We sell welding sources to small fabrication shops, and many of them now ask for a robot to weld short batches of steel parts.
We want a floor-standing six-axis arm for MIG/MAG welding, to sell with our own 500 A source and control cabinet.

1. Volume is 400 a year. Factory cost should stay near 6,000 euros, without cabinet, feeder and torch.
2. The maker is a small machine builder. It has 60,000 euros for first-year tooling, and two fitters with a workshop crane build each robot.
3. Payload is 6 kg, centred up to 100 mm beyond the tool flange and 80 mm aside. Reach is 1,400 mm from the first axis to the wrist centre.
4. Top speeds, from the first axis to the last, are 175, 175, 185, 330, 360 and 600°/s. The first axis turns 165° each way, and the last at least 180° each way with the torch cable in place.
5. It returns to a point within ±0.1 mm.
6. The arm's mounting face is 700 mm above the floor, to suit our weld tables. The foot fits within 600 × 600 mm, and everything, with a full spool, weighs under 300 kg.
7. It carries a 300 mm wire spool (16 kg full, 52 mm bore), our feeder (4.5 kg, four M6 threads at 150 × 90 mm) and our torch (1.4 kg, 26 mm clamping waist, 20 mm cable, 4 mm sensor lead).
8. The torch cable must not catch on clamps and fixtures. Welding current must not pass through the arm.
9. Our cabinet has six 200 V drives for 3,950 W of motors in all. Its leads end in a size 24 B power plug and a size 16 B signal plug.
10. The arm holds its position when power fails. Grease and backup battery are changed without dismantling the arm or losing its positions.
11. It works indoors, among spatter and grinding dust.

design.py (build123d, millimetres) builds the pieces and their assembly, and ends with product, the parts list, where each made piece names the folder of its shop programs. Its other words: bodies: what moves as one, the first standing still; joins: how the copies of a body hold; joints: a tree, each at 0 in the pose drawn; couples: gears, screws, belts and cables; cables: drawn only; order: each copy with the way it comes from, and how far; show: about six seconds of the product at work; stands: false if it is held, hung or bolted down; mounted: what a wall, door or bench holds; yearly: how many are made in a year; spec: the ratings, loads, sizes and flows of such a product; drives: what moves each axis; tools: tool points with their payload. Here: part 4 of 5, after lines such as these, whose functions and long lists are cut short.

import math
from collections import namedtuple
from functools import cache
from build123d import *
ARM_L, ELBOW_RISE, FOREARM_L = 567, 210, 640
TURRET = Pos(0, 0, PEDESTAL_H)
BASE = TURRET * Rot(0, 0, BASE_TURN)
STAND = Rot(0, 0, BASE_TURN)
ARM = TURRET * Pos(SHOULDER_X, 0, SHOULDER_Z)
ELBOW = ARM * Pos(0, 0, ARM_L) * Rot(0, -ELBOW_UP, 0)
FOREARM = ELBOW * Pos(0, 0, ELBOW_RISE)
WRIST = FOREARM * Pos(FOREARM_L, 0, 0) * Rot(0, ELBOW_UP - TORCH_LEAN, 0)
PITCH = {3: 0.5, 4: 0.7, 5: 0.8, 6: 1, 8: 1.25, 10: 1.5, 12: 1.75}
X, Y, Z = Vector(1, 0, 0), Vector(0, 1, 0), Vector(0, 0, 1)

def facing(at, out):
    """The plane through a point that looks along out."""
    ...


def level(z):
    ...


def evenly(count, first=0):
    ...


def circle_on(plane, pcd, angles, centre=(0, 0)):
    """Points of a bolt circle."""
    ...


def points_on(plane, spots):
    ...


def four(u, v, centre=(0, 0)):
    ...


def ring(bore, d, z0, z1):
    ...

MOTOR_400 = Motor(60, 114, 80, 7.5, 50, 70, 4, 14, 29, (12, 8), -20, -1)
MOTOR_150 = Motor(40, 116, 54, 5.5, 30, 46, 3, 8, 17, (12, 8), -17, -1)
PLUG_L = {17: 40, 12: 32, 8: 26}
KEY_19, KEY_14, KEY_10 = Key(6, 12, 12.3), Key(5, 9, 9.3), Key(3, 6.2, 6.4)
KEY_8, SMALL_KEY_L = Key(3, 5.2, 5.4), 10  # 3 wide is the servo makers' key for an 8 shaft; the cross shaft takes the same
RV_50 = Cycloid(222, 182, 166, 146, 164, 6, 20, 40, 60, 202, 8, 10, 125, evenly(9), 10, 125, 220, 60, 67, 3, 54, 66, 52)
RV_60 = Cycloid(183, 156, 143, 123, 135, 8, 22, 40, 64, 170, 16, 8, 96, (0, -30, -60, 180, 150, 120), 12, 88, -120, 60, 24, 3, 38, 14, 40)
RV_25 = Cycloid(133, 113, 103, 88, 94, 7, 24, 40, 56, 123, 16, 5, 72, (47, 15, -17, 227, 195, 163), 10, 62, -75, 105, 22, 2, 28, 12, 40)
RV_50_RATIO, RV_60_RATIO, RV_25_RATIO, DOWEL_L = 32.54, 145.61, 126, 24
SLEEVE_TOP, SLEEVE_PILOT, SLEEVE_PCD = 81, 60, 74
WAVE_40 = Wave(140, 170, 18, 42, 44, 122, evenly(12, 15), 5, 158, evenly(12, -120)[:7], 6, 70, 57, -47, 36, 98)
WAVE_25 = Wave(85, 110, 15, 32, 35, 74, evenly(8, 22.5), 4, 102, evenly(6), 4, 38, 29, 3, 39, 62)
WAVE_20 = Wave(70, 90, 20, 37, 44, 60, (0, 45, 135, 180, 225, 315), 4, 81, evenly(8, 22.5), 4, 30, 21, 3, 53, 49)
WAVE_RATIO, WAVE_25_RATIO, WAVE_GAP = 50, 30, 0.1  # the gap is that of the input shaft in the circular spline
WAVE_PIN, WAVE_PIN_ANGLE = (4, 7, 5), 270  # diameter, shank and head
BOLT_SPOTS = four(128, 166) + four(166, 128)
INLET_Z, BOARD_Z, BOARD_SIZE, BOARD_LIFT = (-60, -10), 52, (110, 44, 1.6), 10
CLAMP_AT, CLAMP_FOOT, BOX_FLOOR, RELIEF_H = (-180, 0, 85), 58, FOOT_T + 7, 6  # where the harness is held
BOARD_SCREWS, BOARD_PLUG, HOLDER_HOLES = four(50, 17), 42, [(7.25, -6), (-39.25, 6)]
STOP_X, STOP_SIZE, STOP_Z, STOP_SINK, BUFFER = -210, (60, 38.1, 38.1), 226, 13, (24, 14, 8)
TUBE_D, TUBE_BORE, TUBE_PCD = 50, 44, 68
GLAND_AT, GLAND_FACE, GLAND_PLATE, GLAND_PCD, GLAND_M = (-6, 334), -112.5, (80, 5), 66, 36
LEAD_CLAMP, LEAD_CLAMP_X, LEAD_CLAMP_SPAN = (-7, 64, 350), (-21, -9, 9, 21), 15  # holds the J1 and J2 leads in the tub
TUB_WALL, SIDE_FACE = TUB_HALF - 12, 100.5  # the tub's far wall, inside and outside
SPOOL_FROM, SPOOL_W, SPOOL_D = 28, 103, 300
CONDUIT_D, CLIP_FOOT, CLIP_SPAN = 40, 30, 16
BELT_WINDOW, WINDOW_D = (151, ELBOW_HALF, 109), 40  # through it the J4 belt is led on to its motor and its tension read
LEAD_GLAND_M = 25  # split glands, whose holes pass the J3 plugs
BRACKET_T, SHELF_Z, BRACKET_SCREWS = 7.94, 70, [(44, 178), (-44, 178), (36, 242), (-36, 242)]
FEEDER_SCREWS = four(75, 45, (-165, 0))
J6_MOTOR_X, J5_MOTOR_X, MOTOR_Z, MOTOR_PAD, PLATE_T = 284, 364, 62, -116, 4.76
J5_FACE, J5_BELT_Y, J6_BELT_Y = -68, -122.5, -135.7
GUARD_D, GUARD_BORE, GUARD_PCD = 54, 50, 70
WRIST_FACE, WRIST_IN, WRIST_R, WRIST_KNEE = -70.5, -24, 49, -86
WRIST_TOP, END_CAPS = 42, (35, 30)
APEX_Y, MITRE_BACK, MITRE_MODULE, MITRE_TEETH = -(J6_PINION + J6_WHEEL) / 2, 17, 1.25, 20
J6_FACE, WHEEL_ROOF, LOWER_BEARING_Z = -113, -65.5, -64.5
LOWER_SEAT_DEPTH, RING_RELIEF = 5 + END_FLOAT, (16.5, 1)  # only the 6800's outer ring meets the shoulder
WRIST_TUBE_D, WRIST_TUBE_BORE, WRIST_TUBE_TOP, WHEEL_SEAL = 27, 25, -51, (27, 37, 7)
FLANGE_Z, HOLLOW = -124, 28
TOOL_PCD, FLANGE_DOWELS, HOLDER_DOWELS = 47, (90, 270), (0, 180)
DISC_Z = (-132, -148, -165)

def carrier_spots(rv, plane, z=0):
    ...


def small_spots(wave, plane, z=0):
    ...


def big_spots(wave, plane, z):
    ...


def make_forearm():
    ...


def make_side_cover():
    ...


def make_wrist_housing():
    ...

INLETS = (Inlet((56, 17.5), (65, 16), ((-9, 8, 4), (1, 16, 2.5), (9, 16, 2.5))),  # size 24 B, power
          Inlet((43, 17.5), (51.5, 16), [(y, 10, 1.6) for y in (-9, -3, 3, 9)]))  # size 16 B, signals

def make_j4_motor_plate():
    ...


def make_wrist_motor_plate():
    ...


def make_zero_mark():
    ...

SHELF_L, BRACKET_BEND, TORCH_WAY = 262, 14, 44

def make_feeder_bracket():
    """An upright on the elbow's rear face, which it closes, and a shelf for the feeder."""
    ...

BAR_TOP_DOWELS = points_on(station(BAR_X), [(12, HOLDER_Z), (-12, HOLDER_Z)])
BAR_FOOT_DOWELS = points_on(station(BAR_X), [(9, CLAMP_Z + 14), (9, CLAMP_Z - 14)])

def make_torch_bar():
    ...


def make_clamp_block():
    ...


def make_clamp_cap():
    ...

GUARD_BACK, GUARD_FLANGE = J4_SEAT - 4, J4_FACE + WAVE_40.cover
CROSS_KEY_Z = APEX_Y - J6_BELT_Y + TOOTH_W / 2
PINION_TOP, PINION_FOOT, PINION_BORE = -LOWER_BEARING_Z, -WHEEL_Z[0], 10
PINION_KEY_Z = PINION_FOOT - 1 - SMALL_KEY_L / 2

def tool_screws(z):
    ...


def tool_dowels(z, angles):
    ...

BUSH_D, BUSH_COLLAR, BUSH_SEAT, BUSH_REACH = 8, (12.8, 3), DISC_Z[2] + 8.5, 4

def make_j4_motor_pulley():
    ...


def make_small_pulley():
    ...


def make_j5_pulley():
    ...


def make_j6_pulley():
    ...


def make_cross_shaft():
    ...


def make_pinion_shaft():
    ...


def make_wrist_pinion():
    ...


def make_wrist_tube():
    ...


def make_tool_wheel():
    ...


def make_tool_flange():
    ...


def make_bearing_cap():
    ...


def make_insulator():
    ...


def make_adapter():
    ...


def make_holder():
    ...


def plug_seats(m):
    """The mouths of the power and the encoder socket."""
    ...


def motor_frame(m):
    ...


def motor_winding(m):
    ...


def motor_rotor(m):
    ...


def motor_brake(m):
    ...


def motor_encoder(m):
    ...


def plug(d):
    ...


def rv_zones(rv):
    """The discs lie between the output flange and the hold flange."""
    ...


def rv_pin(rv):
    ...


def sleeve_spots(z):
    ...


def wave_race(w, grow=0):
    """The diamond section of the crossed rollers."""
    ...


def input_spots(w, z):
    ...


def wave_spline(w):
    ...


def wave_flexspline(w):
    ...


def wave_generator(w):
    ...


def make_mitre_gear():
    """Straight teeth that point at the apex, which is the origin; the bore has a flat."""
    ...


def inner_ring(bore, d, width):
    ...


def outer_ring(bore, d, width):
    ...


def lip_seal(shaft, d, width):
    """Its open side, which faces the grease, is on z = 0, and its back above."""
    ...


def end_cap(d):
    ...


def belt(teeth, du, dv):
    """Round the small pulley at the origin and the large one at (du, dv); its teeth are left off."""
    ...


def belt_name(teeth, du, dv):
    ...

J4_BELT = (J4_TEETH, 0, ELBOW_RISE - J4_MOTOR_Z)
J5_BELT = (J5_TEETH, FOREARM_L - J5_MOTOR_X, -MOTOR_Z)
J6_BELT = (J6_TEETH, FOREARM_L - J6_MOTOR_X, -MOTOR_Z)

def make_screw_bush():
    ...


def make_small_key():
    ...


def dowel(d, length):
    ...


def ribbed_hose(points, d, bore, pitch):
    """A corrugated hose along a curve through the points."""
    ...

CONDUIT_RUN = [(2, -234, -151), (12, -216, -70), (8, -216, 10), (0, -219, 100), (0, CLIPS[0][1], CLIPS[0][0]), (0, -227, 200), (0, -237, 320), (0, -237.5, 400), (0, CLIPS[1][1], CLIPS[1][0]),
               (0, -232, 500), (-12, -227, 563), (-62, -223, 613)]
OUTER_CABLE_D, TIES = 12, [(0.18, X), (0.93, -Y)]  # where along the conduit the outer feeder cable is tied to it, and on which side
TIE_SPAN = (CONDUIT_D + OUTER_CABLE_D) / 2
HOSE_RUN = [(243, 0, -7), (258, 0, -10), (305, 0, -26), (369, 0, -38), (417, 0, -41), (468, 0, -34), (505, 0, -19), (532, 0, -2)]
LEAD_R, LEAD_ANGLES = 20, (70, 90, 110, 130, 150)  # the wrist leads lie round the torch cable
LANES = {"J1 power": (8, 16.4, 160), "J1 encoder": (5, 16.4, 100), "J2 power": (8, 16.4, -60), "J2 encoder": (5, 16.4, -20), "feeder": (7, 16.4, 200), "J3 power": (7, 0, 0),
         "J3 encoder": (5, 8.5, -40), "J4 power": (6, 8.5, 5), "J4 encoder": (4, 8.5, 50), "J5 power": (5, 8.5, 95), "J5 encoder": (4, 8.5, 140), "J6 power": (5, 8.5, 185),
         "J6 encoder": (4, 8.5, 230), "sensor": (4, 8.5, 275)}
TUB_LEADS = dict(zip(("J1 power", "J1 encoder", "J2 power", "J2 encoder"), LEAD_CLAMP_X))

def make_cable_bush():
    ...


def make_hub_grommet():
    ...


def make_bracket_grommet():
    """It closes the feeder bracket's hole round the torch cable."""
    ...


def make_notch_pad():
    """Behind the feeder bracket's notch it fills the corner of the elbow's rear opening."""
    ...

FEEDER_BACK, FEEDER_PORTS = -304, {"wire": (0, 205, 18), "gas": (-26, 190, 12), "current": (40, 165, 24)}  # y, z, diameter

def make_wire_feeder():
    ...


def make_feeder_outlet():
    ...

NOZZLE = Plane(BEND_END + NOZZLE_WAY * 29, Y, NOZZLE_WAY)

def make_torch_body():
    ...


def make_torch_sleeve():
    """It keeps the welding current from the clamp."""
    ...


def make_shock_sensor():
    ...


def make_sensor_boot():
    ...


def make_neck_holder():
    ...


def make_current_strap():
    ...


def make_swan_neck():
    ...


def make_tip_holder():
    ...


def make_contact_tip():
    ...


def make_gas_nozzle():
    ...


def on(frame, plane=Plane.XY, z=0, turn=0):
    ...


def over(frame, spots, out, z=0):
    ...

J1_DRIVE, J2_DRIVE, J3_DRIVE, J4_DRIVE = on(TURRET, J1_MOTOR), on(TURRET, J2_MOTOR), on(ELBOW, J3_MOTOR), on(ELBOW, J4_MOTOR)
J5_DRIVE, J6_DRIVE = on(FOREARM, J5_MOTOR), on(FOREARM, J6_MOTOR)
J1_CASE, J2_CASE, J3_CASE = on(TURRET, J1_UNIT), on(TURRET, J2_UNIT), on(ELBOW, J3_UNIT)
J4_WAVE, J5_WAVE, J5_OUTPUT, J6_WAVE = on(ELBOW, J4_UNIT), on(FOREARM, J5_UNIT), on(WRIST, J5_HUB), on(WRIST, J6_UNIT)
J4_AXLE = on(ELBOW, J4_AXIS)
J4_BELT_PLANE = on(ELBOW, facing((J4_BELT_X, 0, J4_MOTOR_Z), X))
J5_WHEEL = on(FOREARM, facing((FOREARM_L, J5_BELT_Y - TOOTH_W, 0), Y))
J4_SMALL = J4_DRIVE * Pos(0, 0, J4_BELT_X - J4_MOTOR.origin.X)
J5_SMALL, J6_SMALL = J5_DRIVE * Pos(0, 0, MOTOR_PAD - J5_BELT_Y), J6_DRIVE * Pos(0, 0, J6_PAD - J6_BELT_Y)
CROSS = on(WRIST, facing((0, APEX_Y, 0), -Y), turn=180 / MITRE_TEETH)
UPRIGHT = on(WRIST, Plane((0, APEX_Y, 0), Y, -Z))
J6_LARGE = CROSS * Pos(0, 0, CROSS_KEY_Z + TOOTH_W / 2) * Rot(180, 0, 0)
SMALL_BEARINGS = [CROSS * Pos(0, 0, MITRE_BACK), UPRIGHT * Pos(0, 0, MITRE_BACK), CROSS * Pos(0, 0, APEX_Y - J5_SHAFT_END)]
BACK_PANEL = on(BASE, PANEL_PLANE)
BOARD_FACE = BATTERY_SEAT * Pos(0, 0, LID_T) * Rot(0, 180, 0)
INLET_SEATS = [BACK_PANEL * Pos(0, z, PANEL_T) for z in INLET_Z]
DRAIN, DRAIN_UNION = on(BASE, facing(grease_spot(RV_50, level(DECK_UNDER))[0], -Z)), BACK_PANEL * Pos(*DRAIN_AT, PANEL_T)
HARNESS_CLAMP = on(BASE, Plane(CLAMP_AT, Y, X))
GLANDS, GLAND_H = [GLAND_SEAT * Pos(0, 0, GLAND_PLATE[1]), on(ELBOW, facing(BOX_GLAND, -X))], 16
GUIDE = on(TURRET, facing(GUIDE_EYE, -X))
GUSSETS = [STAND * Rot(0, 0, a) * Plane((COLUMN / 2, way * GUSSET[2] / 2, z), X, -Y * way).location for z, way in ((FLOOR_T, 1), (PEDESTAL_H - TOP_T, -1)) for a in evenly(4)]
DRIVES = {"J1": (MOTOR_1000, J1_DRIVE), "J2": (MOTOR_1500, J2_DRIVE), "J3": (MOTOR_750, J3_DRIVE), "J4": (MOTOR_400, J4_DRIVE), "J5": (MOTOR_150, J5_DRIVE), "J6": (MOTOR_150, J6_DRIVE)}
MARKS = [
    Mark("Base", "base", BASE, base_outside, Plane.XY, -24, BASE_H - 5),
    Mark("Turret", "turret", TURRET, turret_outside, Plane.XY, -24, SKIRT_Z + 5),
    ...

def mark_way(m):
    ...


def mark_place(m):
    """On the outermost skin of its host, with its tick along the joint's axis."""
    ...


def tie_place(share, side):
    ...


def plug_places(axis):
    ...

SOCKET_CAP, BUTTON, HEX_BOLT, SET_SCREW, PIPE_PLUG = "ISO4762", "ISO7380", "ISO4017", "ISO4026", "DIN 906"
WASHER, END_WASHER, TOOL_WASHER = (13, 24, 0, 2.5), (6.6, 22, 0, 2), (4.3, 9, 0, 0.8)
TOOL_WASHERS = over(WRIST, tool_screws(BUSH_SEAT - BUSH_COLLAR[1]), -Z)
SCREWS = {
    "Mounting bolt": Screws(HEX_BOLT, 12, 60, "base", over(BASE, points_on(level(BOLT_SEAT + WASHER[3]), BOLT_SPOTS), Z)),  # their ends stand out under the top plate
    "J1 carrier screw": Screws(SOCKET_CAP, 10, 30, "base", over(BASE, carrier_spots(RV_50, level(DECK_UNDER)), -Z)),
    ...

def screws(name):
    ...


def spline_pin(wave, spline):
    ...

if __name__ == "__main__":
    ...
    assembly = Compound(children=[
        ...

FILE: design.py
        plug_places("J4")[0] * plug(MOTOR_400.plugs[0]),  # J4 power plug-1
        plug_places("J4")[1] * plug(MOTOR_400.plugs[1]),  # J4 encoder plug-1
        J4_DRIVE * make_j4_motor_plate(),  # J4 motor plate-1
        J4_SMALL * make_j4_motor_pulley(),  # J4 motor pulley-1
        J4_BELT_PLANE * belt(*J4_BELT),  # J4 belt-1
        ELBOW * make_feeder_bracket(),  # Feeder bracket-1
        J4_AXLE * make_bracket_grommet(),  # Bracket grommet-1
        ELBOW * make_notch_pad(),  # Notch pad-1
        ELBOW * make_wire_feeder(),  # Wire feeder-1
        J4_AXLE * make_feeder_outlet(),  # Feeder outlet-1
        FOREARM * make_forearm(),  # Forearm-1
        FOREARM * make_side_cover(),  # Side cover-1
        on(FOREARM, Plane.YZ) * make_hub_grommet(),  # Hub grommet-1
        FOREARM * ribbed_hose(HOSE_RUN, 36, 28, 6),  # Torch hose-1
        J5_DRIVE * motor_frame(MOTOR_150),  # J5 motor frame-1
        J5_DRIVE * motor_winding(MOTOR_150),  # J5 stator-1
        J5_DRIVE * motor_rotor(MOTOR_150),  # J5 rotor-1
        J5_DRIVE * motor_brake(MOTOR_150),  # J5 brake-1
        J5_DRIVE * motor_encoder(MOTOR_150),  # J5 encoder-1
        plug_places("J5")[0] * plug(MOTOR_150.plugs[0]),  # J5 power plug-1
        plug_places("J5")[1] * plug(MOTOR_150.plugs[1]),  # J5 encoder plug-1
        J6_DRIVE * motor_frame(MOTOR_150),  # J6 motor frame-1
        J6_DRIVE * motor_winding(MOTOR_150),  # J6 stator-1
        J6_DRIVE * motor_rotor(MOTOR_150),  # J6 rotor-1
        J6_DRIVE * motor_brake(MOTOR_150),  # J6 brake-1
        J6_DRIVE * motor_encoder(MOTOR_150),  # J6 encoder-1
        plug_places("J6")[0] * plug(MOTOR_150.plugs[0]),  # J6 power plug-1
        plug_places("J6")[1] * plug(MOTOR_150.plugs[1]),  # J6 encoder plug-1
        *[place * make_wrist_motor_plate() for place in (J5_DRIVE, J6_DRIVE)],  # Wrist motor plate
        *[place * make_small_pulley() for place in (J5_SMALL, J6_SMALL)],  # Small pulley
        on(FOREARM, facing((J5_MOTOR_X, J5_BELT_Y, MOTOR_Z), -Y)) * belt(*J5_BELT),  # J5 belt-1
        J6_SMALL * belt(*J6_BELT),  # J6 belt-1
        J5_OUTPUT * wave_spline(WAVE_20),  # J5 circular spline-1
        J5_WAVE * wave_flexspline(WAVE_20),  # J5 flexspline-1
        J5_WAVE * wave_generator(WAVE_20),  # J5 wave generator-1
        J5_WAVE * wave_race(WAVE_20),  # J5 crossed rollers-1
        J5_WHEEL * make_j5_pulley(),  # J5 pulley-1
        WRIST * make_wrist_housing(),  # Wrist housing-1
        spline_pin(WAVE_20, J5_OUTPUT),  # J5 dowel-1
        on(WRIST, facing((0, WRIST_IN, 0), Y)) * end_cap(END_CAPS[0]),  # Side cap-1
        WRIST * Pos(0, APEX_Y, WRIST_TOP) * end_cap(END_CAPS[1]),  # Top cap-1
        CROSS * make_cross_shaft(),  # Cross shaft-1
        CROSS * Pos(KEY_8.top, 0, CROSS_KEY_Z) * make_small_key(),  # Pulley key-1
        J6_LARGE * make_j6_pulley(),  # J6 pulley-1
        UPRIGHT * make_pinion_shaft(),  # Pinion shaft-1
        UPRIGHT * Pos(KEY_10.top, 0, PINION_KEY_Z) * make_small_key(),  # Pinion key-1
        UPRIGHT * make_wrist_pinion(),  # Wrist pinion-1
        *[place * make_mitre_gear() for place in (CROSS, UPRIGHT)],  # Mitre gear
        *[place * inner_ring(8, 16, 5) for place in SMALL_BEARINGS],  # Small bearing inner
        *[place * outer_ring(8, 16, 5) for place in SMALL_BEARINGS],  # Small bearing outer
        UPRIGHT * Pos(0, 0, PINION_TOP - LOWER_SEAT_DEPTH) * inner_ring(10, 19, 5),  # Pinion bearing inner-1
        UPRIGHT * Pos(0, 0, PINION_TOP - LOWER_SEAT_DEPTH) * outer_ring(10, 19, 5),  # Pinion bearing outer-1
        WRIST * Pos(0, 0, WHEEL_ROOF) * lip_seal(*WHEEL_SEAL),  # Wheel seal-1
        WRIST * Rot(0, 0, 90) * make_tool_wheel(),  # Tool wheel-1
        WRIST * Pos(0, 0, WRIST_TUBE_TOP) * make_cable_bush(),  # Cable bush-1
        J6_WAVE * wave_spline(WAVE_25),  # J6 circular spline-1
        J6_WAVE * wave_flexspline(WAVE_25),  # J6 flexspline-1
        J6_WAVE * wave_generator(WAVE_25),  # J6 wave generator-1
        J6_WAVE * wave_race(WAVE_25),  # J6 crossed rollers-1
        spline_pin(WAVE_25, J6_WAVE),  # J6 dowel-1
        WRIST * make_bearing_cap(),  # Bearing cap-1
        WRIST * make_tool_flange(),  # Tool flange-1
        WRIST * make_wrist_tube(),  # Wrist tube-1
        *[place * dowel(4, 10) for place in over(WRIST, tool_dowels(FLANGE_Z + 6, FLANGE_DOWELS), -Z)],  # Tool dowel
        *[place * dowel(4, 28) for place in over(WRIST, tool_dowels(FLANGE_Z - 4, HOLDER_DOWELS), -Z)],  # Holder dowel
        *[place * make_screw_bush() for place in over(WRIST, tool_screws(BUSH_SEAT), Z)],  # Screw bush
        *[place * ring(*TOOL_WASHER) for place in TOOL_WASHERS],  # Tool washer
        WRIST * make_insulator(),  # Insulator-1
        WRIST * make_adapter(),  # Adapter-1
        WRIST * make_holder(),  # Holder-1
        WRIST * make_torch_bar(),  # Torch bar-1
        *[place * dowel(4, 10) for place in over(WRIST, BAR_TOP_DOWELS + BAR_FOOT_DOWELS, X, -5)],  # Bar dowel
        WRIST * make_clamp_block(),  # Clamp block-1
        WRIST * make_clamp_cap(),  # Clamp cap-1
        WRIST * make_torch_body(),  # Torch body-1
        WRIST * make_torch_sleeve(),  # Torch sleeve-1
        WRIST * make_shock_sensor(),  # Shock sensor-1
        WRIST * make_sensor_boot(),  # Sensor boot-1
        WRIST * make_neck_holder(),  # Neck holder-1
        WRIST * make_current_strap(),  # Current strap-1
        WRIST * make_swan_neck(),  # Swan neck-1
        on(WRIST, NOZZLE) * make_tip_holder(),  # Tip holder-1
        on(WRIST, NOZZLE) * make_contact_tip(),  # Contact tip-1
        on(WRIST, NOZZLE) * make_gas_nozzle(),  # Gas nozzle-1
        *[mark_place(m) * make_zero_mark() for m in MARKS],  # Zero mark
        *screws("Mounting bolt"),  # Mounting bolt
        *screws("J1 carrier screw"),  # J1 carrier screw
        *screws("Tube screw"),  # Tube screw
        *screws("Earth screw"),  # Earth screw
        *screws("Stop screw"),  # Stop screw
        *screws("Harness clamp screw"),  # Harness clamp screw
        *screws("Panel screw"),  # Panel screw
        *screws("Inlet screw"),  # Inlet screw
        *screws("Battery lid screw"),  # Battery lid screw
        *screws("Board screw"),  # Board screw
        *screws("J1 case screw"),  # J1 case screw
        *screws("Centre wheel screw"),  # Centre wheel screw
        *screws("Pinion screw"),  # Pinion screw
        *screws("J1 motor screw"),  # J1 motor screw
        *screws("J1 grease plug"),  # J1 grease plug
        *screws("J2 outlet plug"),  # J2 outlet plug
        *screws("Lead clamp screw"),  # Lead clamp screw
        *screws("Hood screw"),  # Hood screw
        *screws("Gland plate screw"),  # Gland plate screw
        *screws("Socket screw"),  # Socket screw
        *screws("Spool bracket screw"),  # Spool bracket screw
        *screws("Guide screw"),  # Guide screw
        *screws("Spindle screw"),  # Spindle screw
        *screws("J2 case screw"),  # J2 case screw
        *screws("J2 motor screw"),  # J2 motor screw
        *screws("J2 input screw"),  # J2 input screw
        *screws("Cap screw"),  # Cap screw
        *screws("J2 carrier screw"),  # J2 carrier screw
        *screws("J3 carrier screw"),  # J3 carrier screw
        *screws("Arm grease plug"),  # Arm grease plug
        *screws("Clip screw"),  # Clip screw
        *screws("J3 case screw"),  # J3 case screw
        *screws("J3 motor screw"),  # J3 motor screw
        *screws("J3 input screw"),  # J3 input screw
        *screws("J3 outlet plug"),  # J3 outlet plug
        *screws("J4 ring screw"),  # J4 ring screw
        *screws("J4 spline screw"),  # J4 spline screw
        *screws("J4 motor screw"),  # J4 motor screw
        *screws("J4 plate screw"),  # J4 plate screw
        *screws("J4 set screw"),  # J4 set screw
        *screws("J4 pulley screw"),  # J4 pulley screw
        *screws("Lid screw"),  # Lid screw
        *screws("Bracket screw"),  # Bracket screw
        *screws("Feeder screw"),  # Feeder screw
        *screws("Guard screw"),  # Guard screw
        *screws("Hub screw"),  # Hub screw
        *screws("J5 unit screw"),  # J5 unit screw
        *screws("J5 motor screw"),  # J5 motor screw
        *screws("J6 motor screw"),  # J6 motor screw
        *screws("Wrist plate screw"),  # Wrist plate screw
        *screws("Cover screw"),  # Cover screw
        *screws("J5 set screw"),  # J5 set screw
        *screws("J5 pulley screw"),  # J5 pulley screw
        *screws("J6 set screw"),  # J6 set screw
        *screws("Cross set screw"),  # Cross set screw
        *screws("Cross end screw"),  # Cross end screw
        *screws("Pinion end screw"),  # Pinion end screw
        *screws("Wrist screw"),  # Wrist screw
        *screws("Wrist grease plug"),  # Wrist grease plug
        *screws("Bearing cap screw"),  # Bearing cap screw
        *screws("Tool wheel screw"),  # Tool wheel screw
        *screws("Flange screw"),  # Flange screw
        *screws("Tool screw"),  # Tool screw
        *screws("Bar top screw"),  # Bar top screw
        *screws("Bar foot screw"),  # Bar foot screw
        *screws("Clamp screw"),  # Clamp screw
    ])


# ---------------------------------------------------------------- the parts list
def xyz(v):
    return [round(c, 3) for c in Vector(v)]


def point(place, *at):
    return (place * Pos(*at)).position


def threads(d, spots, way, length, pitch=None, male=False):
    return [{"male": male, "d": d, "pitch": pitch or PITCH[d], "from": xyz(p), "to": xyz(Vector(p) + way * length)} for p in spots]


def male(d, length, pitch):
    return threads(d, [(0, 0, 0)], -Z, length, pitch, True)


def made(material, finish, *names):
    return {name: {"folder": name.lower().replace(" ", "_"), "material": material, "finish": finish} for name in names}


def bought(unit, material, finish, grams, **more):
    return {"bought": unit, "material": material, "finish": finish, "grams": round(grams, 1), **more}


def motor_pieces(axis, watts, grams):
    m = DRIVES[axis][0]
    unit = f"AC servo motor 200 V {watts} W, 3000 rpm rated and {5000 if m.side > 60 else 6000} at most, with shaft seal, 24 V brake, thermal protector and absolute encoder"
    sockets = [t for seat, d in zip(plug_seats(m), m.plugs) for t in threads(d, [seat.origin], -seat.z_dir, 8, 1)]
    end = threads(6, [(0, 0, m.reach)], -Z, 16) if m.shaft == 19 else []
    return {f"{axis} motor frame": bought(unit, "aluminium A380", "black paint", 0.33 * grams, threads=sockets),
            f"{axis} stator": bought(unit, "copper", "copper", 0.23 * grams),
            f"{axis} rotor": bought(unit, "steel C45", "steel", 0.19 * grams, threads=end),
            f"{axis} brake": bought(unit, "steel C45", "black paint", 0.235 * grams),
            f"{axis} encoder": bought(unit, "PBT-GF30", "black plastic", 0.015 * grams),
            **{f"{axis} {kind} plug": bought(f"keyed circular plug M{d}", "zinc", "nickel", 0.2 * d * d, threads=male(d, 6, 1)) for kind, d in zip(("power", "encoder"), m.plugs)}}


def pin_piece(d, shank, head):
    return bought(f"hardened diamond locating pin {d} x {shank + head}, shank m6", "bearing steel 100Cr6", "steel", 0.0052 * d * d * (shank + head))


def cycloid_pieces(axis, rv, unit, grams):
    steel, (case, carrier, disc, crank, race, gear) = "bearing steel 100Cr6", grams
    holes = threads(rv.out_screw, carrier_spots(rv, Plane.XY), Z, rv_zones(rv)[0] - 3)
    feed = {f"{axis} input gear": bought(unit, steel, "steel", gear)}
    if rv is RV_50:
        feed = {f"{axis} centre gear": bought(unit, steel, "steel", gear, threads=threads(5, sleeve_spots(SLEEVE_TOP), -Z, 10)), f"{axis} gear bearing": bought(unit, steel, "steel", 105)}
    return {f"{axis} reducer case": bought(unit, steel, ORANGE if rv is RV_60 else "steel", case),
            f"{axis} reducer carrier": bought(unit, steel, "steel", carrier, threads=holes),
            f"{axis} cycloid disc": bought(unit, steel, "steel", disc),
            f"{axis} crankshaft": bought(unit, steel, "steel", crank),
            f"{axis} main bearing": bought(unit, steel, "steel", race),
            f"{axis} O-ring": {"bought": f"ORING {rv.spigot - 4}x2"},
            f"{axis} dowel": pin_piece(*rv_pin(rv)), **feed}


def wave_pieces(axis, w, kind, grams):
    unit, steel = f"hollow strain wave reducer unit, {kind}, bore {w.bore}, with crossed-roller bearing", "alloy steel 42CrMo4"
    large = w is WAVE_40
    output = threads(w.big_screw, big_spots(w, Plane.XY, w.face), -Z, 16) + threads(4, circle_on(level(w.cover), GUARD_PCD, evenly(4, 45)), -Z, 7) if large else []
    return {f"{axis} circular spline": bought(unit, steel, "steel", 0.3 * grams, threads=threads(w.small_screw, small_spots(w, Plane.XY), Z, 13)),
            f"{axis} flexspline": bought(unit, steel, "steel", 0.465 * grams, threads=output),
            f"{axis} wave generator": bought(unit, steel, "steel", 0.21 * grams, threads=threads(3, input_spots(w, w.start if large else w.end), Z if large else -Z, 10)),
            f"{axis} crossed rollers": bought(unit, steel, "steel", 0.025 * grams)}


def screw_piece(name, s):
    if s.standard == PIPE_PLUG:
        return bought(f"screw plug {s.standard} M{s.d}x1", "mild steel S235", "zinc steel", 4, threads=male(s.d, s.length, 1))
    return {"bought": f"{s.standard} M{s.d}x{s.length}", "finish": ORANGE if name in PAINTED_OVER else "zinc steel" if s.body in ("base", "flange") else "blackened steel"}


def clip_inserts(foot):
    return threads(5, [(x, -foot, 0) for x in (CLIP_SPAN, -CLIP_SPAN)], Y, 12)


def seal(size, grams):
    return bought(f"rotary shaft seal {size} NBR", "rubber NBR", "black rubber", grams)


ORANGE, BLUE, NYLON = "#f5920f paint", "#1d35a8 paint", "black plastic"
PAINTED_OVER = [f"{name} screw" for name in ("J2 case", "J2 carrier", "J3 carrier", "Hub", "Hood", "Cap", "Gland plate", "Clip", "Lid", "Cover", "Bearing cap", "Stop")]
TORCH, FEEDER = "robot MIG torch 500 A, air-cooled, with collision sensor", "four-roll wire feeder 24 V 80 W"
CENTRE_UNIT, SMALL_KEY = "ball bearing 6812, 60 x 78 x 10", f"parallel key DIN 6885 A 3x3x{SMALL_KEY_L}"
PIECES = {
    **made("mild steel S235", BLUE, "Floor plate", "Column", "Top plate", "Gusset"),
    **made("cast iron", ORANGE, "Base"),
    **made("ductile iron", ORANGE, "Turret", "Lower arm"),
    **made("aluminium A356", ORANGE, "Hood", "Shoulder cap", "Elbow housing", "Forearm", "Side cover", "Wrist housing"),
    **made("mild steel S235", ORANGE, "Connector panel", "Battery lid", "Stop block", "Spool bracket"),
    **made("aluminium 5052-H32", ORANGE, "Box lid"),
    **made("aluminium 5052-H32", "light grey paint", "Feeder bracket"),
    **made("mild steel S235", "blackened steel", "J4 motor plate", "Wrist motor plate"),
    **made("steel C45", "steel", "Cable tube", "Cross shaft", "Pinion shaft", "Wrist tube"),
    **made("case-hardening steel 16MnCr5", "steel", "Centre wheel", "Motor pinion", "Wrist pinion", "Tool wheel"),
    **made("steel C45", ORANGE, "Tool flange"),
    **made("aluminium 6061-T6", ORANGE, "Gland plate", "J4 ring", "Bearing cap"),
    **made("aluminium 6061-T6", "aluminium", "Guard tube", "J4 pulley", "J4 motor pulley", "Small pulley", "J5 pulley", "J6 pulley",
           "Adapter", "Holder", "Torch bar", "Clamp block", "Clamp cap", "Guide post"),
    **made("phenolic laminate", "#3a2a22 plastic", "Insulator"),
    **made("rubber NBR", "black rubber", "Panel gasket", "Lid gasket"),
    **made("aluminium 5052-H32", "aluminium", "Zero mark"),
    **made("FR4", "green", "Battery board"),
    **motor_pieces("J1", 1000, 4500), **motor_pieces("J2", 1500, 5400), **motor_pieces("J3", 750, 3100),
    **motor_pieces("J4", 400, 1650), **motor_pieces("J5", 150, 780), **motor_pieces("J6", 150, 780),
    **cycloid_pieces("J1", RV_50, f"hollow cycloidal reducer, size 50C, {RV_50_RATIO}:1", (3900, 3950, 1550, 135, 330, 680)),
    **cycloid_pieces("J2", RV_60, f"cycloidal reducer, size 60N, {RV_60_RATIO}:1", (2200, 3400, 1050, 180, 260, 150)),
    **cycloid_pieces("J3", RV_25, f"cycloidal reducer, size 25N, {RV_25_RATIO}:1", (1050, 1450, 410, 100, 140, 150)),
    **wave_pieces("J4", WAVE_40, f"size 40, {WAVE_RATIO}:1, large-bore type, sealed", 5400),
    **wave_pieces("J5", WAVE_20, f"size 20, {WAVE_RATIO}:1, sealed", 1000),
    **wave_pieces("J6", WAVE_25, f"size 25, {WAVE_25_RATIO}:1, open at the input", 1500),
    **{name: screw_piece(name, s) for name, s in SCREWS.items()},
    "Mounting washer": {"bought": "ISO7089 M12"},
    "Tool washer": {"bought": "ISO7089 M4"},
    "Foot dowel": {"bought": f"ISO2338 10x{DOWEL_L}"},
    "End washer": bought("washer DIN 440 R 6.6", "mild steel S235", "zinc steel", 5.4),
    "Standoff": {"bought": f"STANDOFF M3x{BOARD_LIFT}"},
    "J5 dowel": pin_piece(*WAVE_PIN), "J6 dowel": pin_piece(*WAVE_PIN),
    "Tool dowel": {"bought": "ISO2338 4x10"}, "Bar dowel": {"bought": "ISO2338 4x10"},
    "Holder dowel": {"bought": "ISO2338 4x28"},
    "Screw bush": bought("insulating flanged bush for M4", "phenolic laminate", "#3a2a22 plastic", 1.9),
    "Pulley key": bought(SMALL_KEY, "steel C45", "steel", 0.7), "Pinion key": bought(SMALL_KEY, "steel C45", "steel", 0.7),
    "Earth lug": bought("ring terminal M5, 2.5 mm2", "copper", "nickel", 1.5),
    "Wire socket": bought("quick socket M16x1.5 for wire conduit, with insulating inlet nose", "PA6", NYLON, 15, threads=male(16, 12, 1.5)),
    "Small bearing inner": {"bought": "BEARING 688"}, "Small bearing outer": {"bought": "BEARING 688"},  # sealed, 2RS: they keep the wrist's grease from the belts
    "Pinion bearing inner": {"bought": "BEARING 6800"}, "Pinion bearing outer": {"bought": "BEARING 6800"},  # sealed, 2RS
    "Centre bearing inner": bought(CENTRE_UNIT, "bearing steel 100Cr6", "steel", 40),
    "Centre bearing outer": bought(CENTRE_UNIT, "bearing steel 100Cr6", "steel", 65),
    "Mitre gear": bought(f"hardened mitre gear, module {MITRE_MODULE}, {MITRE_TEETH} teeth, bore 8 with flat", "case-hardening steel 16MnCr5", "steel", 15),

    "Tube seal": seal("50x65x8", 14), "Wheel seal": seal("x".join(map(str, WHEEL_SEAL)), 6),
    **{name: bought(f"end cap seal {d}x4 NBR", "rubber NBR", "black rubber", 3) for name, d in zip(("Side cap", "Top cap", "Window cap"), (*END_CAPS, WINDOW_D))},
    **{f"{axis} belt": bought(belt_name(*size), "rubber CR", "black rubber", grams) for axis, size, grams in (("J4", J4_BELT, 14), ("J5", J5_BELT, 24), ("J6", J6_BELT, 28))},
    "Stop buffer": bought("urethane buffer pad " + " x ".join(map(str, BUFFER)), "TPU", "black rubber", 3),
    "Inlet": bought("heavy-duty modular bulkhead connector, size 24 B, 8 poles of 40 A, 32 of 16 A and earth, 500 V", "aluminium A380", "grey paint", 290),
    "Signal inlet": bought("heavy-duty bulkhead connector, size 16 B, 40 poles and earth, 250 V 10 A", "aluminium A380", "grey paint", 200),
    "Drain nipple": bought("hose nipple M10x1 for 6 mm hose", "brass C360", "brass", 14, threads=male(10, 8, 1)),
    "Drain union": bought("bulkhead hose union M10x1 with screw cap", "brass C360", "brass", 22, threads=male(10, 8, 1)),
    "Conduit gland": bought(f"split conduit fitting M{GLAND_M}x1.5", "PA6", NYLON, 30, threads=male(GLAND_M, GLAND_PLATE[1], 1.5)),
    "Lead gland": bought(f"split cable gland M{LEAD_GLAND_M}x1.5 with reducing insert, for cables of 5 to 7 mm", "PA6", NYLON, 18, threads=male(LEAD_GLAND_M, 8, 1.5)),
    "Conduit clip": bought(f"hinged conduit clip {CONDUIT_D} with two M5 inserts", "PA6", NYLON, 20, threads=clip_inserts(CLIP_FOOT)),
    "Harness clamp": bought(f"hinged clip {TUBE_BORE} on a raised foot, with two M5 inserts", "PA6", NYLON, 35, threads=clip_inserts(CLAMP_FOOT)),
    "Lead clamp": bought("split clamp for four cables, with two M5 inserts", "PA6", NYLON, 20,
                         threads=threads(5, [(side * LEAD_CLAMP_SPAN, TUB_WALL - LEAD_CLAMP[1], 0) for side in (1, -1)], -Y, 11)),
    "Tube bush": bought(f"flanged cable bush for a bore of {TUBE_BORE}", "PA6", NYLON, 4),
    "Arm conduit": bought(f"two-part corrugated conduit {CONDUIT_D}", "TPU", NYLON, 190),
    "Cable tie": bought("cable tie 200 x 4.8", "PA6", NYLON, 1),
    "Torch hose": bought("corrugated hose 36", "TPU", NYLON, 60),
    "Harness grommet": bought("slit multi-cable grommet 44", "rubber NBR", "black rubber", 18),
    "Cable bush": bought(f"end grommet for a tube of {WRIST_TUBE_D}", "rubber NBR", "black rubber", 2),
    "Hub grommet": bought("slit multi-cable grommet 56", "rubber NBR", "black rubber", 16),
    "Bracket grommet": bought(f"slit cable grommet {TORCH_WAY}, for a cable of 20 mm", "rubber NBR", "black rubber", 12),
    "Notch pad": bought("self-adhesive rubber pad 24.5 x 22 x 6", "rubber NBR", "black rubber", 4),
    "Feeder socket": bought("flanged circular connector, 10 poles, with plug", "zinc", "black paint", 60),
    "Feeder plug": bought("flanged circular connector, 10 poles, with plug", "zinc", "nickel", 50),
    "Spool spindle": bought("spool hub 52 with friction brake and nut", "PA6-GF30", NYLON, 330,
                            threads=threads(12, [(0, 0, 0)], Z, 27) + threads(48, [(0, 0, SPOOL_FROM + SPOOL_W)], Z, 16, 3, True)),
    "Spool nut": bought("spool hub 52 with friction brake and nut", "PA6-GF30", NYLON, 45, threads=threads(48, [(0, 0, 0)], Z, 14, 3)),
    "Wire spool": bought("spool D300 with 15 kg of welding wire", "mild steel S235", "#c9c9cf plastic", 15700, prop=True),
    "Wire feeder": bought(FEEDER, "PC-ABS", "white plastic", 4300, threads=threads(6, points_on(level(SHELF_Z), FEEDER_SCREWS), Z, 14) + threads(24, [(-20, 0, ELBOW_RISE)], -X, 14, 1.5)),
    "Feeder outlet": bought(FEEDER, "brass C360", "brass", 150, threads=threads(24, [(0, 0, -20)], -Z, 12, 1.5, True)),
    "Torch body": bought(TORCH, "brass C360", "brass", 380),
    "Torch sleeve": bought(TORCH, "PPS-GF40", NYLON, 15),
    "Shock sensor": bought(TORCH, "aluminium 6061-T6", "aluminium", 260),
    "Sensor boot": bought(TORCH, "rubber CR", "black rubber", 20),
    "Neck holder": bought(TORCH, "brass C360", "brass", 190),
    "Current strap": bought(TORCH, "copper", "light grey plastic", 70),
    "Swan neck": bought(TORCH, "copper", "dark grey plastic", 260),
    "Tip holder": bought(TORCH, "brass C360", "brass", 70),
    "Contact tip": bought(TORCH, "copper", "copper", 12),
    "Gas nozzle": bought(TORCH, "copper", "nickel", 75),
}
COUNT = {"Gusset": len(GUSSETS), "Mounting washer": len(BOLT_SPOTS), "Standoff": len(BOARD_SCREWS), "Zero mark": len(MARKS), "Cable tie": len(TIES), "Small bearing inner": 3, "Small bearing outer": 3,
         "J1 crankshaft": RV_50.cranks, "J2 crankshaft": RV_60.cranks, "J3 crankshaft": RV_25.cranks, **dict.fromkeys(["Screw bush", "Tool washer", "Bar dowel"], 4),
         **dict.fromkeys(["Stop buffer", "Foot dowel", "Tube bush", "Conduit gland", "Lead gland", "Conduit clip", "Wrist motor plate", "Small pulley", "Mitre gear", "Tool dowel", "Holder dowel",
                          *(f"J{k} {part}" for k in (1, 2, 3) for part in ("cycloid disc", "main bearing"))], 2),
         **{name: len(s.places) for name, s in SCREWS.items()}}


def copies(*names):
    """Every copy of each piece; a name with its number stands for itself."""
    return [c for n in names for c in ([f"{n}-{k + 1}" for k in range(COUNT.get(n, 1))] if n in PIECES else [n])]


def of(axis, *parts):
    return [f"{axis} {part}" for part in parts]


STATIC = ("motor frame", "stator", "brake", "encoder")
PLUGS = ("power plug", "encoder plug")
RV_CASE, RV_CARRIER = ("reducer case", "main bearing"), ("reducer carrier", "cycloid disc", "crankshaft")
WAVE_PARTS = ("circular spline", "flexspline", "wave generator", "crossed rollers")
TORCH_PARTS = [name for name, piece in PIECES.items() if piece.get("bought") == TORCH]
LINKS = {
    "base": ["Floor plate", "Column", "Top plate", "Gusset", "Foot dowel", "Base", "Mounting washer", "Cable tube", "Tube bush", "Harness clamp", "Harness grommet", "Drain nipple", "Drain union",
             "Stop block", "Stop buffer", "Panel gasket", "Connector panel", "Inlet", "Signal inlet", "Lid gasket", "Battery lid", "Standoff", "Battery board", "Earth lug",
             *of("J1", *RV_CARRIER, "dowel", "gear bearing")],
    "turret": ["Turret", "Tube seal", "Centre bearing outer", "Lead clamp", "Hood", "Gland plate", "Conduit gland-1", "Feeder socket", "Feeder plug", "Spool bracket", "Guide post", "Wire socket",
               "Spool spindle", "Wire spool", "Spool nut", "Shoulder cap", *of("J1", *RV_CASE, "O-ring", *STATIC, *PLUGS), *of("J2", *RV_CASE, "O-ring", *STATIC, *PLUGS)],
    "j1 wheel": ["J1 centre gear", "Centre wheel", "Centre bearing inner"],
    "j1 rotor": ["J1 rotor", "Motor pinion", "End washer"],
    "lower arm": ["Lower arm", "Conduit clip", "Arm conduit", "Cable tie", *of("J2", *RV_CARRIER, "dowel"), *of("J3", *RV_CARRIER, "dowel")],
    "j2 rotor": ["J2 rotor", "J2 input gear"],
    "elbow": ["Elbow housing", "Box lid", "Lead gland", "Window cap", "Conduit gland-2", "Feeder bracket", "Bracket grommet", "Notch pad", "Wire feeder", "Feeder outlet", *of("J3", *RV_CASE, "O-ring", *STATIC, *PLUGS),
              *of("J4", "ring", "circular spline", "motor plate", "belt", *STATIC, *PLUGS)],
    "j3 rotor": ["J3 rotor", "J3 input gear"],
    "forearm": ["Forearm", "Side cover", "Hub grommet", "Torch hose", "Guard tube", "Wrist motor plate", *of("J4", "flexspline", "crossed rollers"),
                *of("J5", "flexspline", "crossed rollers", "belt", *STATIC, *PLUGS), *of("J6", "belt", *STATIC, *PLUGS)],
    "j4 input": ["J4 wave generator", "J4 pulley"],
    "j4 rotor": ["J4 rotor", "J4 motor pulley"],
    "wrist": ["Wrist housing", "J5 circular spline", "J5 dowel", "Side cap", "Top cap", "Small bearing outer-1", "Small bearing outer-2", "Pinion bearing outer",
              "Wheel seal", "Bearing cap", *of("J6", "flexspline", "crossed rollers")],
    "j5 input": ["J5 wave generator", "J5 pulley", "Small bearing outer-3"],
    "j5 rotor": ["J5 rotor", "Small pulley-1"],
    "flange": ["J6 circular spline", "J6 dowel", "Tool flange", "Wrist tube", "Cable bush", "Tool dowel", "Holder dowel", "Screw bush", "Tool washer", "Insulator", "Adapter", "Holder",
               "Torch bar", "Bar dowel", "Clamp block", "Clamp cap", *TORCH_PARTS],
    "j6 input": ["J6 wave generator", "Tool wheel"],
    "j6 pinion": ["Pinion shaft", "Pinion key", "Wrist pinion", "Mitre gear-2", "Small bearing inner-2", "Pinion bearing inner"],
    "j6 cross shaft": ["Cross shaft", "Mitre gear-1", "Pulley key", "J6 pulley", "Small bearing inner-1", "Small bearing inner-3"],
    "j6 rotor": ["J6 rotor", "Small pulley-2"],
}


def hinge(name, carrier, body, place, way=Z, limits=None):
    at = point(place, 0, 0, 0)
    return {"name": name, "type": "hinge", "on": carrier, "moves": body, "at": xyz(at), "axis": [round(c, 6) for c in point(place, way) - at], **({"range": limits} if limits else {})}


def geared(follower, driver, ratio, *pair, **more):
    return {"follows": follower, "drive": driver, "ratio": ratio, "between": copies(*pair), **more}


def belted(follower, driver, axis, *pair):
    return {"follows": follower, "drive": driver, "between": copies(*pair), "belt": f"{axis} belt-1"}


def drive(axis, rated, peak, speed):
    return {"joint": axis, "by": copies(*of(axis, "stator", "rotor")), "rated": rated, "peak": peak, "speed": speed, "brake": True}


def joined(how, host, *names):
    return [[c, *copies(host), how] for c in copies(*names)]


# ---------------------------------------------------------------- order of assembly
def put(names, frame=TURRET, way=None, travel=40, **more):
    step = {"put": copies(*([names] if isinstance(names, str) else names)), **more}
    if way is not None:
        step.update({"from": [round(c, 6) for c in point(frame, way) - point(frame, 0, 0, 0)], "travel": travel})
    return step


def moves(frame, *legs):
    return [xyz(point(frame, leg) - point(frame, 0, 0, 0)) for leg in legs]


def drive_in(name, *numbers):
    s = SCREWS[name]
    return put([f"{name}-{k}" for k in numbers] or name, s.places[numbers[0] - 1 if numbers else 0], Z, s.length + 4)


def group(name, *steps):
    return {"group": name, "steps": list(steps)}


def motor_steps(axis):
    return [put(of(axis, *STATIC, "rotor")), put(of(axis, *PLUGS), plug_places(axis)[0], Z, 10)]


def reducer_steps(axis, case, *more):
    return [put(of(axis, *RV_CASE, *RV_CARRIER, *more)), put(f"{axis} O-ring", in_place="opened"), put(f"{axis} dowel", case, -Z, 16)]


def input_steps(axis, case):
    return group(f"{axis} motor", *motor_steps(axis), put(f"{axis} input gear", case, -Z), drive_in(f"{axis} input screw"))


def bearing(name, k=1):
    return [f"{name} inner-{k}", f"{name} outer-{k}"]


# The belts are endless. The J4 belt goes in on its large pulley, and is led on to the motor's through the window; the other two are slipped on with the motor slid in.
# The plugs belong to the harness, which is laid in with its conduit before the covers go on: its glands, clips and grommets are split. Here the plugs come with their motors
ORDER = [
    put("Floor plate"), put("Column", STAND, Z), put("Top plate", STAND, Z), *(put(f"Gusset-{k + 1}", place, X + Y) for k, place in enumerate(GUSSETS)),
    put("Foot dowel", STAND, Z, 20),
    group("waist",
          put("Turret"), put("Tube seal", TURRET, -Z, 80),
          group("J1 reducer", *reducer_steps("J1", J1_CASE, "centre gear", "gear bearing"), put("Centre wheel", TURRET, Z), drive_in("Centre wheel screw"),
                put(bearing("Centre bearing"), TURRET, Z, 15)),  # the anvil bears on the centre gear, through the carrier's bore
          put("@J1 reducer", TURRET, -Z, 90), drive_in("J1 case screw"),
          put("Base", TURRET, -Z, 110), drive_in("J1 carrier screw"), put("Cable tube", TURRET, -Z, 320), drive_in("Tube screw"),
          put("Earth lug", TURRET, -Z, 180), drive_in("Earth screw"), put("Drain nipple", TURRET, -Z, 180), put("Tube bush-1", TURRET, Z, 130), put("Tube bush-2", TURRET, -Z, 180),
          put("Harness clamp", path=moves(BASE, (0, 0, 25), (-110, 0, 0))), drive_in("Harness clamp screw"), put("Harness grommet", BASE, -X, 110)),
    put("@waist", TURRET, Z),
    *(put([f"{name}-{k + 1}", f"{name}-{k + 5}"], path=moves(BASE, (0, 0, 70), (*corner, 0))) for name in ("Mounting washer", "Mounting bolt") for k, corner in enumerate(four(160, 160))),
    drive_in("J1 grease plug"), drive_in("J2 outlet plug"), put("Lead clamp", path=moves(TURRET, (0, -25, 0), (0, 0, 80))), drive_in("Lead clamp screw"),
    group("J1 motor", *motor_steps("J1"), put("Motor pinion", J1_DRIVE, Z), put("End washer", J1_DRIVE, Z), drive_in("Pinion screw")),
    put("@J1 motor", TURRET, Z, 170), drive_in("J1 motor screw"),
    put("Stop block", BASE, Z), drive_in("Stop screw"), put("Stop buffer-1", BASE, Y, 10), put("Stop buffer-2", BASE, -Y, 10),
    put("Gland plate", TURRET, -Y), drive_in("Gland plate screw"), put("Conduit gland-1", TURRET, -Y),
    put(["Feeder socket", "Feeder plug"], TURRET, -Y), drive_in("Socket screw"),
    group("J2 reducer", *reducer_steps("J2", J2_CASE)), put("@J2 reducer", TURRET, -Y), drive_in("J2 case screw"),
    input_steps("J2", J2_CASE), put("@J2 motor", TURRET, Y, 220), drive_in("J2 motor screw"),
    group("arm", put("Lower arm"),
          put("Conduit clip-1", path=moves(ARM, (0, 4, 0), (0, 12, -100), (0, 0, -40), (0, -90, 0))), drive_in("Clip screw", 1, 2),
          put("Conduit clip-2", path=moves(ARM, (0, 4, 0), (0, 4, 110), (0, -70, 40))), drive_in("Clip screw", 3, 4)),
    put("@arm", ARM, -Y), drive_in("J2 carrier screw"),
    group("elbow", put("Elbow housing"),
          group("J3 reducer", *reducer_steps("J3", J3_CASE)), put("@J3 reducer", ELBOW, -Y, 50), drive_in("J3 case screw"),
          input_steps("J3", J3_CASE), put("@J3 motor", ELBOW, Y, 140), drive_in("J3 motor screw"),
          drive_in("J3 outlet plug"), put("Lead gland", ELBOW, Y), put("Conduit gland-2", ELBOW, -X),
          group("J4 reducer", put(of("J4", *WAVE_PARTS)), put("J4 ring", ELBOW, -X, 70), drive_in("J4 spline screw"), put("J4 pulley", ELBOW, -X), drive_in("J4 pulley screw"),
                put("Guard tube", ELBOW, X, 130), drive_in("Guard screw")),
          put("J4 belt", in_place="threaded"), put("@J4 reducer", ELBOW, X, 90), drive_in("J4 ring screw"),
          group("J4 motor", *motor_steps("J4"), put("J4 motor plate", ELBOW, X), drive_in("J4 motor screw"), put("J4 motor pulley", ELBOW, X), drive_in("J4 set screw")),
          put("@J4 motor", ELBOW, -X, 150), drive_in("J4 plate screw"), put("Window cap", ELBOW, Y, 10)),
    put("@elbow", ELBOW, Y), drive_in("J3 carrier screw"), drive_in("Arm grease plug"), put("Arm conduit", in_place="threaded"),
    put("Forearm", FOREARM, X), drive_in("Hub screw"),
    put(of("J5", *WAVE_PARTS), FOREARM, -Y, 80), drive_in("J5 unit screw"), put("J5 dowel", WRIST, Y, 10),
    put("Wrist housing", WRIST, Y, 20), drive_in("Wrist screw"),
    put(bearing("Small bearing", 1), WRIST, Y, 50), put("Cross shaft", WRIST, -Y, 110),
    put(bearing("Small bearing", 2), WRIST, Z, 75), put("Mitre gear-1", WRIST, Y, 45), drive_in("Cross end screw"),
    group("J5 pulley", put("J5 pulley"), put(bearing("Small bearing", 3), J5_WHEEL, Z, 12)), put("@J5 pulley", FOREARM, -Y), drive_in("J5 pulley screw"),
    put("Pulley key", CROSS, X, 8), put("J6 pulley", FOREARM, -Y), drive_in("Cross set screw"),
    put(bearing("Pinion bearing"), WRIST, -Z, 45),
    put("Mitre gear-2", path=moves(WRIST, (0, 1.4, 0), (0, 0.1, 0.9), (0, 45, 0))), put("Wrist pinion", path=moves(WRIST, (0, 0, -3.5), (0, 22, 0), (0, 0, -45))),
    group("pinion shaft", put("Pinion shaft"), put("Pinion key", UPRIGHT, X, 8)), put("@pinion shaft", WRIST, -Z, 100), drive_in("Pinion end screw"),
    put("Side cap", WRIST, Y, 10), put("Top cap", WRIST, Z, 10), put("Wheel seal", WRIST, -Z, 50),
    group("output", put(of("J6", *WAVE_PARTS)), put("Tool wheel", WRIST, Z, 15), drive_in("Tool wheel screw"), put("J6 dowel", WRIST, -Z, 10),
          group("tool flange", put("Tool flange"), put("Wrist tube", WRIST, Z, 15)), put("@tool flange", WRIST, -Z, 70), drive_in("Flange screw")),
    put("@output", WRIST, -Z, 60), put("Bearing cap", WRIST, -Z), drive_in("Bearing cap screw"), put("Cable bush", WRIST, Z, 8), drive_in("Wrist grease plug", 1), drive_in("Wrist grease plug", 2),
    group("J5 motor", *motor_steps("J5"), put("Wrist motor plate-1", J5_DRIVE, Z), drive_in("J5 motor screw"), put("Small pulley-1", J5_DRIVE, Z), drive_in("J5 set screw")),
    group("J6 motor", *motor_steps("J6"), put("Wrist motor plate-2", J6_DRIVE, Z), drive_in("J6 motor screw"), put("Small pulley-2", J6_DRIVE, Z), drive_in("J6 set screw")),
    put("@J5 motor", FOREARM, -Y, 130), put("@J6 motor", FOREARM, -Y, 160), put("J5 belt", in_place="wound"), put("J6 belt", in_place="wound"), drive_in("Wrist plate screw"),
    put("Side cover", FOREARM, -Y), drive_in("Cover screw"), put("Box lid", ELBOW, -Y), drive_in("Lid screw"),
    put("Hood", TURRET, Z, 80), drive_in("Hood screw"), put("Shoulder cap", TURRET, Y, 50), drive_in("Cap screw"),
    group("panel", put("Connector panel"), put(["Inlet", "Signal inlet", "Drain union"], BACK_PANEL, Z), drive_in("Inlet screw")),
    put("Panel gasket", BACK_PANEL, Z), put("@panel", BACK_PANEL, Z), drive_in("Panel screw"),
    group("battery", put("Battery lid"), put("Standoff", BACK_PANEL, Z, 12), put("Battery board", BOARD_FACE, Z), drive_in("Board screw")),
    put("Lid gasket", BACK_PANEL, Z), put("@battery", BACK_PANEL, Z), drive_in("Battery lid screw"),
    group("feeder bracket", put("Feeder bracket"), put("Notch pad", ELBOW, X, 10)), put("@feeder bracket", ELBOW, -X), drive_in("Bracket screw"),
    put("Bracket grommet", in_place="opened"), put(["Wire feeder", "Feeder outlet"], ELBOW, Z), drive_in("Feeder screw"),
    put("Hub grommet", in_place="opened"), put("Torch hose", in_place="threaded"), put("Cable tie", in_place="tied"),
    group("spool hub", put("Spool bracket"), put("Spool spindle", TURRET, Y), drive_in("Spindle screw"),
          put("Guide post", TURRET, Y), drive_in("Guide screw"), put("Wire socket", GUIDE, Z)),
    put("@spool hub", TURRET, Y), drive_in("Spool bracket screw"),
    put("Wire spool", TURRET, Y, 130), put("Spool nut", TURRET, Y, 20),
    put("Tool dowel", WRIST, -Z, 12), put("Insulator", WRIST, -Z), group("adapter", put("Adapter"), put("Holder dowel", WRIST, -Z)), put("@adapter", WRIST, -Z),
    put("Holder", WRIST, -Z), put("Screw bush", WRIST, -Z), put("Tool washer", WRIST, -Z, 12), drive_in("Tool screw"),
    group("torch bar", put("Torch bar"), put("Bar dowel", WRIST, -X, 8)), put("@torch bar", WRIST, X), drive_in("Bar top screw"), put("Clamp block", WRIST, -X), drive_in("Bar foot screw"),
    put(TORCH_PARTS, WRIST, -Y), put("Clamp cap", WRIST, -Y), drive_in("Clamp screw"),
    *(put(f"Zero mark-{k + 1}", m.frame, mark_way(m), 5) for k, m in enumerate(MARKS)),
]

# ---------------------------------------------------------------- cables
def way(body, frame, *points):
    return [(body, point(frame, *p)) for p in points]


def headings(stops):
    """The direction at each stop: that of the circle through it and its neighbours."""
    chords = [b - a for (_, a), (_, b) in zip(stops, stops[1:])]
    return [v.normalized() for v in (chords[0], *(a / a.dot(a) + b / b.dot(b) for a, b in zip(chords, chords[1:])), chords[-1])]


def lane(stops, r, angle):
    """A way that runs beside the given one, as one cable of a bundle does."""
    side, beside = -Z, []
    for (body, at), heading in zip(stops, headings(stops)):
        side = (side - heading * side.dot(heading)).normalized()
        u, v = polar(r, angle)
        beside.append((body, at + side * u + heading.cross(side) * v))
    return beside


def cable(d, finish, *ways):
    stops = [stop for w in ways for stop in w]
    return {"d": d, "finish": finish, "through": [[body, xyz(at), xyz(heading)] for (body, at), heading in zip(stops, headings(stops))]}


def from_inlet(k, pin):
    """From a pin of the power (0) or the signal inlet (1)."""
    across_inlet = (INLETS[k].cutout[0] - 8) * (1 - pin / 3.5)
    return way("base", INLET_SEATS[k], (across_inlet, 0, -16), (across_inlet, 0, -18))


def u_turn(a, b, bulge):
    """The stops of a half circle in the turret."""
    a, b = Vector(a), Vector(b)
    return way("turret", TURRET, *((a + b) / 2 + (a - b) / 2 * u + bulge * (b - a).length / 2 * v for u, v in (polar(1, t) for t in range(0, 181, 45))))


def harness(name, trunk, *ways):
    """A lead from its inlet, along its lane of the trunk, and on by its own way."""
    d, r, angle = LANES[name]
    k, pin = name.endswith(("encoder", "sensor")), int(name[1]) if name[0] == "J" else 0
    return cable(d, BLACK if name[:2] in ("J3", "fe", "se") else COLOURS[k], from_inlet(k, pin), lane(trunk, r, angle), *ways)


def to_plug(body, axis, k):
    tail = PLUG_L[DRIVES[axis][0].plugs[k]]
    return way(body, plug_places(axis)[k], (0, 0, tail + 3), (0, 0, tail))


def in_tub(name, rise, *ways):
    """A lead that rises freely from the cable tube, and bends over into the clamp on the tub's wall."""
    x, y, z = Vector(LEAD_CLAMP) + X * TUB_LEADS[name]
    return harness(name, WAIST, u_turn((*rise, z + 9), (x, y, z + 9), Z), way("turret", TURRET, (x, y, z - 7)), *ways)


# The harness is held in the rear box and next in the turret, and hangs slack between them: J1 twists 550 to 700 mm of each lead, 300 degrees a metre at most.
WAIST = (way("base", HARNESS_CLAMP, (0, 0, -12), (0, 0, -10), (0, 0, 7), (0, 0, 9)) + way("base", BASE, (-125, 0, 73), (-70, 0, 62), (-20, 0, 83), (0, 0, 132), (0, 0, 144), (0, 0, 160))
         + way("turret", TURRET, (0, 0, 290), (0, 0, 298)))
# The low loop and the feeder cable beside it pass over the rear box and outside the stop as J1 turns.
LOW_LOOP = (way("turret", GLANDS[0], (0, 0, GLAND_H)) + way("turret", TURRET, (2, -182, 328), (18, -234, 301), (51, -267, 278), (105, -271, 263))
            + way("lower arm", ARM, (-13, -251, -187), CONDUIT_RUN[0]))
TOP_LOOP = (way("lower arm", ARM, CONDUIT_RUN[-1], (-110, -215, 650)) + way("elbow", ELBOW, (-150, -195, 150), (-150, -172, 210), (-107, -140, 251), (-45, -122, 257))
            + way("elbow", GLANDS[1], (0, 0, GLAND_H)))
TRUNK = (WAIST + way("turret", TURRET, (-1, -11, 323), (-4, -38, 334), (-6, -96, 334)) + LOW_LOOP + way("lower arm", ARM, *CONDUIT_RUN[1:-1]) + TOP_LOOP
         + way("elbow", ELBOW, (44, -120, 255), (67, -110, 253), (76, -86, 251), (76, -52, 249)))
J6_BORE = way("wrist", WRIST, (0, -2.2, WRIST_TUBE_TOP + 4), (0, -2.2, WRIST_TUBE_TOP - 4)) + way("flange", WRIST, (0, -2.2, FLANGE_Z), (0, -2.2, DISC_Z[2]))


def through_j4(place):
    y, z = polar(LEAD_R, LEAD_ANGLES[place])
    return way("elbow", J4_AXLE, (y - 9, z + 7, 88), (y, z, GUARD_BACK)) + way("forearm", FOREARM, (236, y, z), (254, y, z), (272, y, z - 2))


def wrist_lead(axis, k, place):
    tail = to_plug("forearm", axis, k)
    x, z = (316 if axis == "J6" else 333), (FOREARM.inverse() * Pos(tail[0][1])).position.Z
    return harness(f"{axis} {('power', 'encoder')[k]}", TRUNK, through_j4(place),
                   way("forearm", FOREARM, (x - 20, 4 - 8 * k, 15), (x, 2 - 8 * k, 33), (x, -6 - 8 * k, z - 8)), tail)


def through_tie(k):
    return way("lower arm", tie_place(*TIES[k]), (TIE_SPAN, 0, -3), (TIE_SPAN, 0, 3))


def to_feeder(port):
    y, z, _ = FEEDER_PORTS[port]
    return way("elbow", ELBOW, (FEEDER_BACK - 50, y, z), (FEEDER_BACK - 14, y, z))


WIRE_LOOP = (way("turret", TURRET, (-470, 160, 716))
             + way("elbow", ELBOW, (-890, 20, -216), (-1127, 0, -184), (-1290, -20, -98), (-1360, -30, 36), (-1290, -40, 122), (-1120, -44, 182), (-900, -40, 214), (-620, -24, 216)))
# Gas hose and welding cable lie loose on the floor, with slack for the arm's travel, and rise behind the turret.
FROM_SOURCE = [(-850, 720, 5), (-1250, 700, 5), (-1480, 420, 5), (-1300, 110, 5), (-980, 40, 5), (-840, 45, 50), (-805, 60, 170), (-815, 100, 420), (-760, 140, 674), (-639, 170, 894), (-521, 190, 1133)]
COLOURS = ("#c8641e rubber", "#2c7a3c rubber")  # power with brake, encoder
BLACK = "black rubber"
# Supply, all from the cabinet through the two inlets; its stop button opens the drives' contactor and drops the 24 V of the brakes.
#   3 x 200 V from six servo drives, power inlet: J1 6.6 A (20 A peak) and J2 8.2 A (25 A) on its 40 A poles; J3 4.1 A (12 A), J4 2.6 A (7.8 A), J5 and J6 1.5 A (4.5 A) on its 16 A poles.
#     One cable a motor: three phases and earth (1.5, 1.5, 0.75, 0.5, 0.3, 0.3 mm2), and the brake's pair.
#   24 V, 3.2 A from the drives' brake relays, power inlet: J1 and J2 0.8 A, J3 0.45 A, J4 0.4 A, J5 and J6 0.3 A.
#   5 V, 0.6 A from the drives' encoder ports, signal inlet: one screened cable an encoder, with its data pair and its battery pair.
#   3.6 V, 0.4 mA from the cell on the battery board: one lead to the signal inlet, where it joins the six battery pairs; it is slack enough for the lid to come off with the power on.
#   24 V, 20 mA from the cabinet's safety input, signal inlet: the lead of the collision sensor's opening contact.
#   24 V, 4 A from the welding source's feeder drive, power inlet: to the socket on the turret, and by the outer cable to the feeder and its gas valve.
#   Up to 500 A at 39 V from the welding source, which is left out with its work lead: by the 70 mm2 cable to the feeder's stud, and in the torch cable to the tip.
#   Argon mix, 15 l/min, from the cylinder: by the pale hose to the feeder's valve, and in the torch cable to the nozzle.
#   Earth, power inlet: to the screw under the base's deck, to the panel through the inlet's housing, and in each motor's cable to the link that carries it.
#   The power inlet uses its 8 heavy poles and 31 of the light ones, the signal inlet 26 of its 40.
# The outer feeder cable and the gas hose are also tied to the free loops beside them; those ties are not drawn
CABLES = [
    in_tub("J1 power", (-6, 6), u_turn((-28, 64, 341), (-27.5, -10.25, 341), -Z)[1:-1], to_plug("turret", "J1", 0)),
    in_tub("J1 encoder", (2, 18), u_turn((-16, 64, 343), (-27.5, 10.25, 343), -Z)[1:], to_plug("turret", "J1", 1)),
    in_tub("J2 power", (24, -8), way("turret", TURRET, (10, 57, 318), (36, 37, 308), (72, 10, 324), (104, -8, 348), (132, -14, 376), (156, -6, 398), (168, 13, 407)), to_plug("turret", "J2", 0)),
    in_tub("J2 encoder", (16, 8), way("turret", TURRET, (22, 61, 324), (44, 47, 318), (76, 23, 334), (104, 10, 354), (130, 6, 382), (146, 18, 404)), to_plug("turret", "J2", 1)),
    harness("J3 power", TRUNK, way("elbow", ELBOW, (70, -6, 246), (52, 22, 222), (38, 22, 186), (36, 46, 160), (36, 53, 160), (36, 86, 160), (36, 92, 160), (58, 124, 145), (102, 138, 92),
                                   (108, 146, 34), (82, 154, 4), (57, 134, 7)), to_plug("elbow", "J3", 0)),
    harness("J3 encoder", TRUNK, way("elbow", ELBOW, (80, -4, 246), (80, 28, 222), (73, 28, 182), (72, 47, 160), (72, 53, 160), (72, 86, 160), (72, 91, 160), (98, 116, 161), (156, 116, 160),
                                     (186, 114, 128), (176, 118, 78), (134, 126, 44), (88, 130, 2), (58, 116, -10)), to_plug("elbow", "J3", 1)),
    harness("J4 power", TRUNK, way("elbow", ELBOW, (60, -26, 240), (36, -24, 214), (28, -12, 180), (37, -8, 162)), to_plug("elbow", "J4", 0)),
    harness("J4 encoder", TRUNK, way("elbow", ELBOW, (62, -14, 246), (34, 16, 230), (27, 16, 190), (40, 10, 162)), to_plug("elbow", "J4", 1)),
    wrist_lead("J5", 0, 2), wrist_lead("J5", 1, 3), wrist_lead("J6", 0, 0), wrist_lead("J6", 1, 1),
    harness("sensor", TRUNK, through_j4(4), way("forearm", FOREARM, *((x - 3, y - 12, z + 18) for x, y, z in HOSE_RUN[2:]), (566, -6, 33), (604, 8, 27)),
            way("wrist", WRIST, (-9, 12, -8), (0, 10.2, WRIST_TUBE_TOP + 4), (0, 10.2, WRIST_TUBE_TOP - 4)),
            way("flange", WRIST, (0, 10.2, FLANGE_Z), (-4, 10.4, DISC_Z[2]), (-22, 8, -198), (-36, 2, -250), (-40, 0, -296), (-33, 0, -314), (-18, 0, -320))),
    cable(3, BLACK, way("base", BOARD_FACE, (BOARD_PLUG, 0, BOARD_LIFT + 9), (BOARD_PLUG, 0, BOARD_LIFT + 16)),
          way("base", BASE, (-220, 52, 178), (-192, 72, 160), (-186, 78, 130), (-204, 62, 116), (-232, 40, 117)), from_inlet(1, 7)[::-1]),
    cable(9, "#d9d9cf plastic", way("base", DRAIN, (0, 0, 18), (0, 0, 20)), way("base", BASE, (-58, -44, 110), (-90, -54, 98), (-170, -68, 112)), way("base", DRAIN_UNION, (0, 0, -23), (0, 0, -20))),
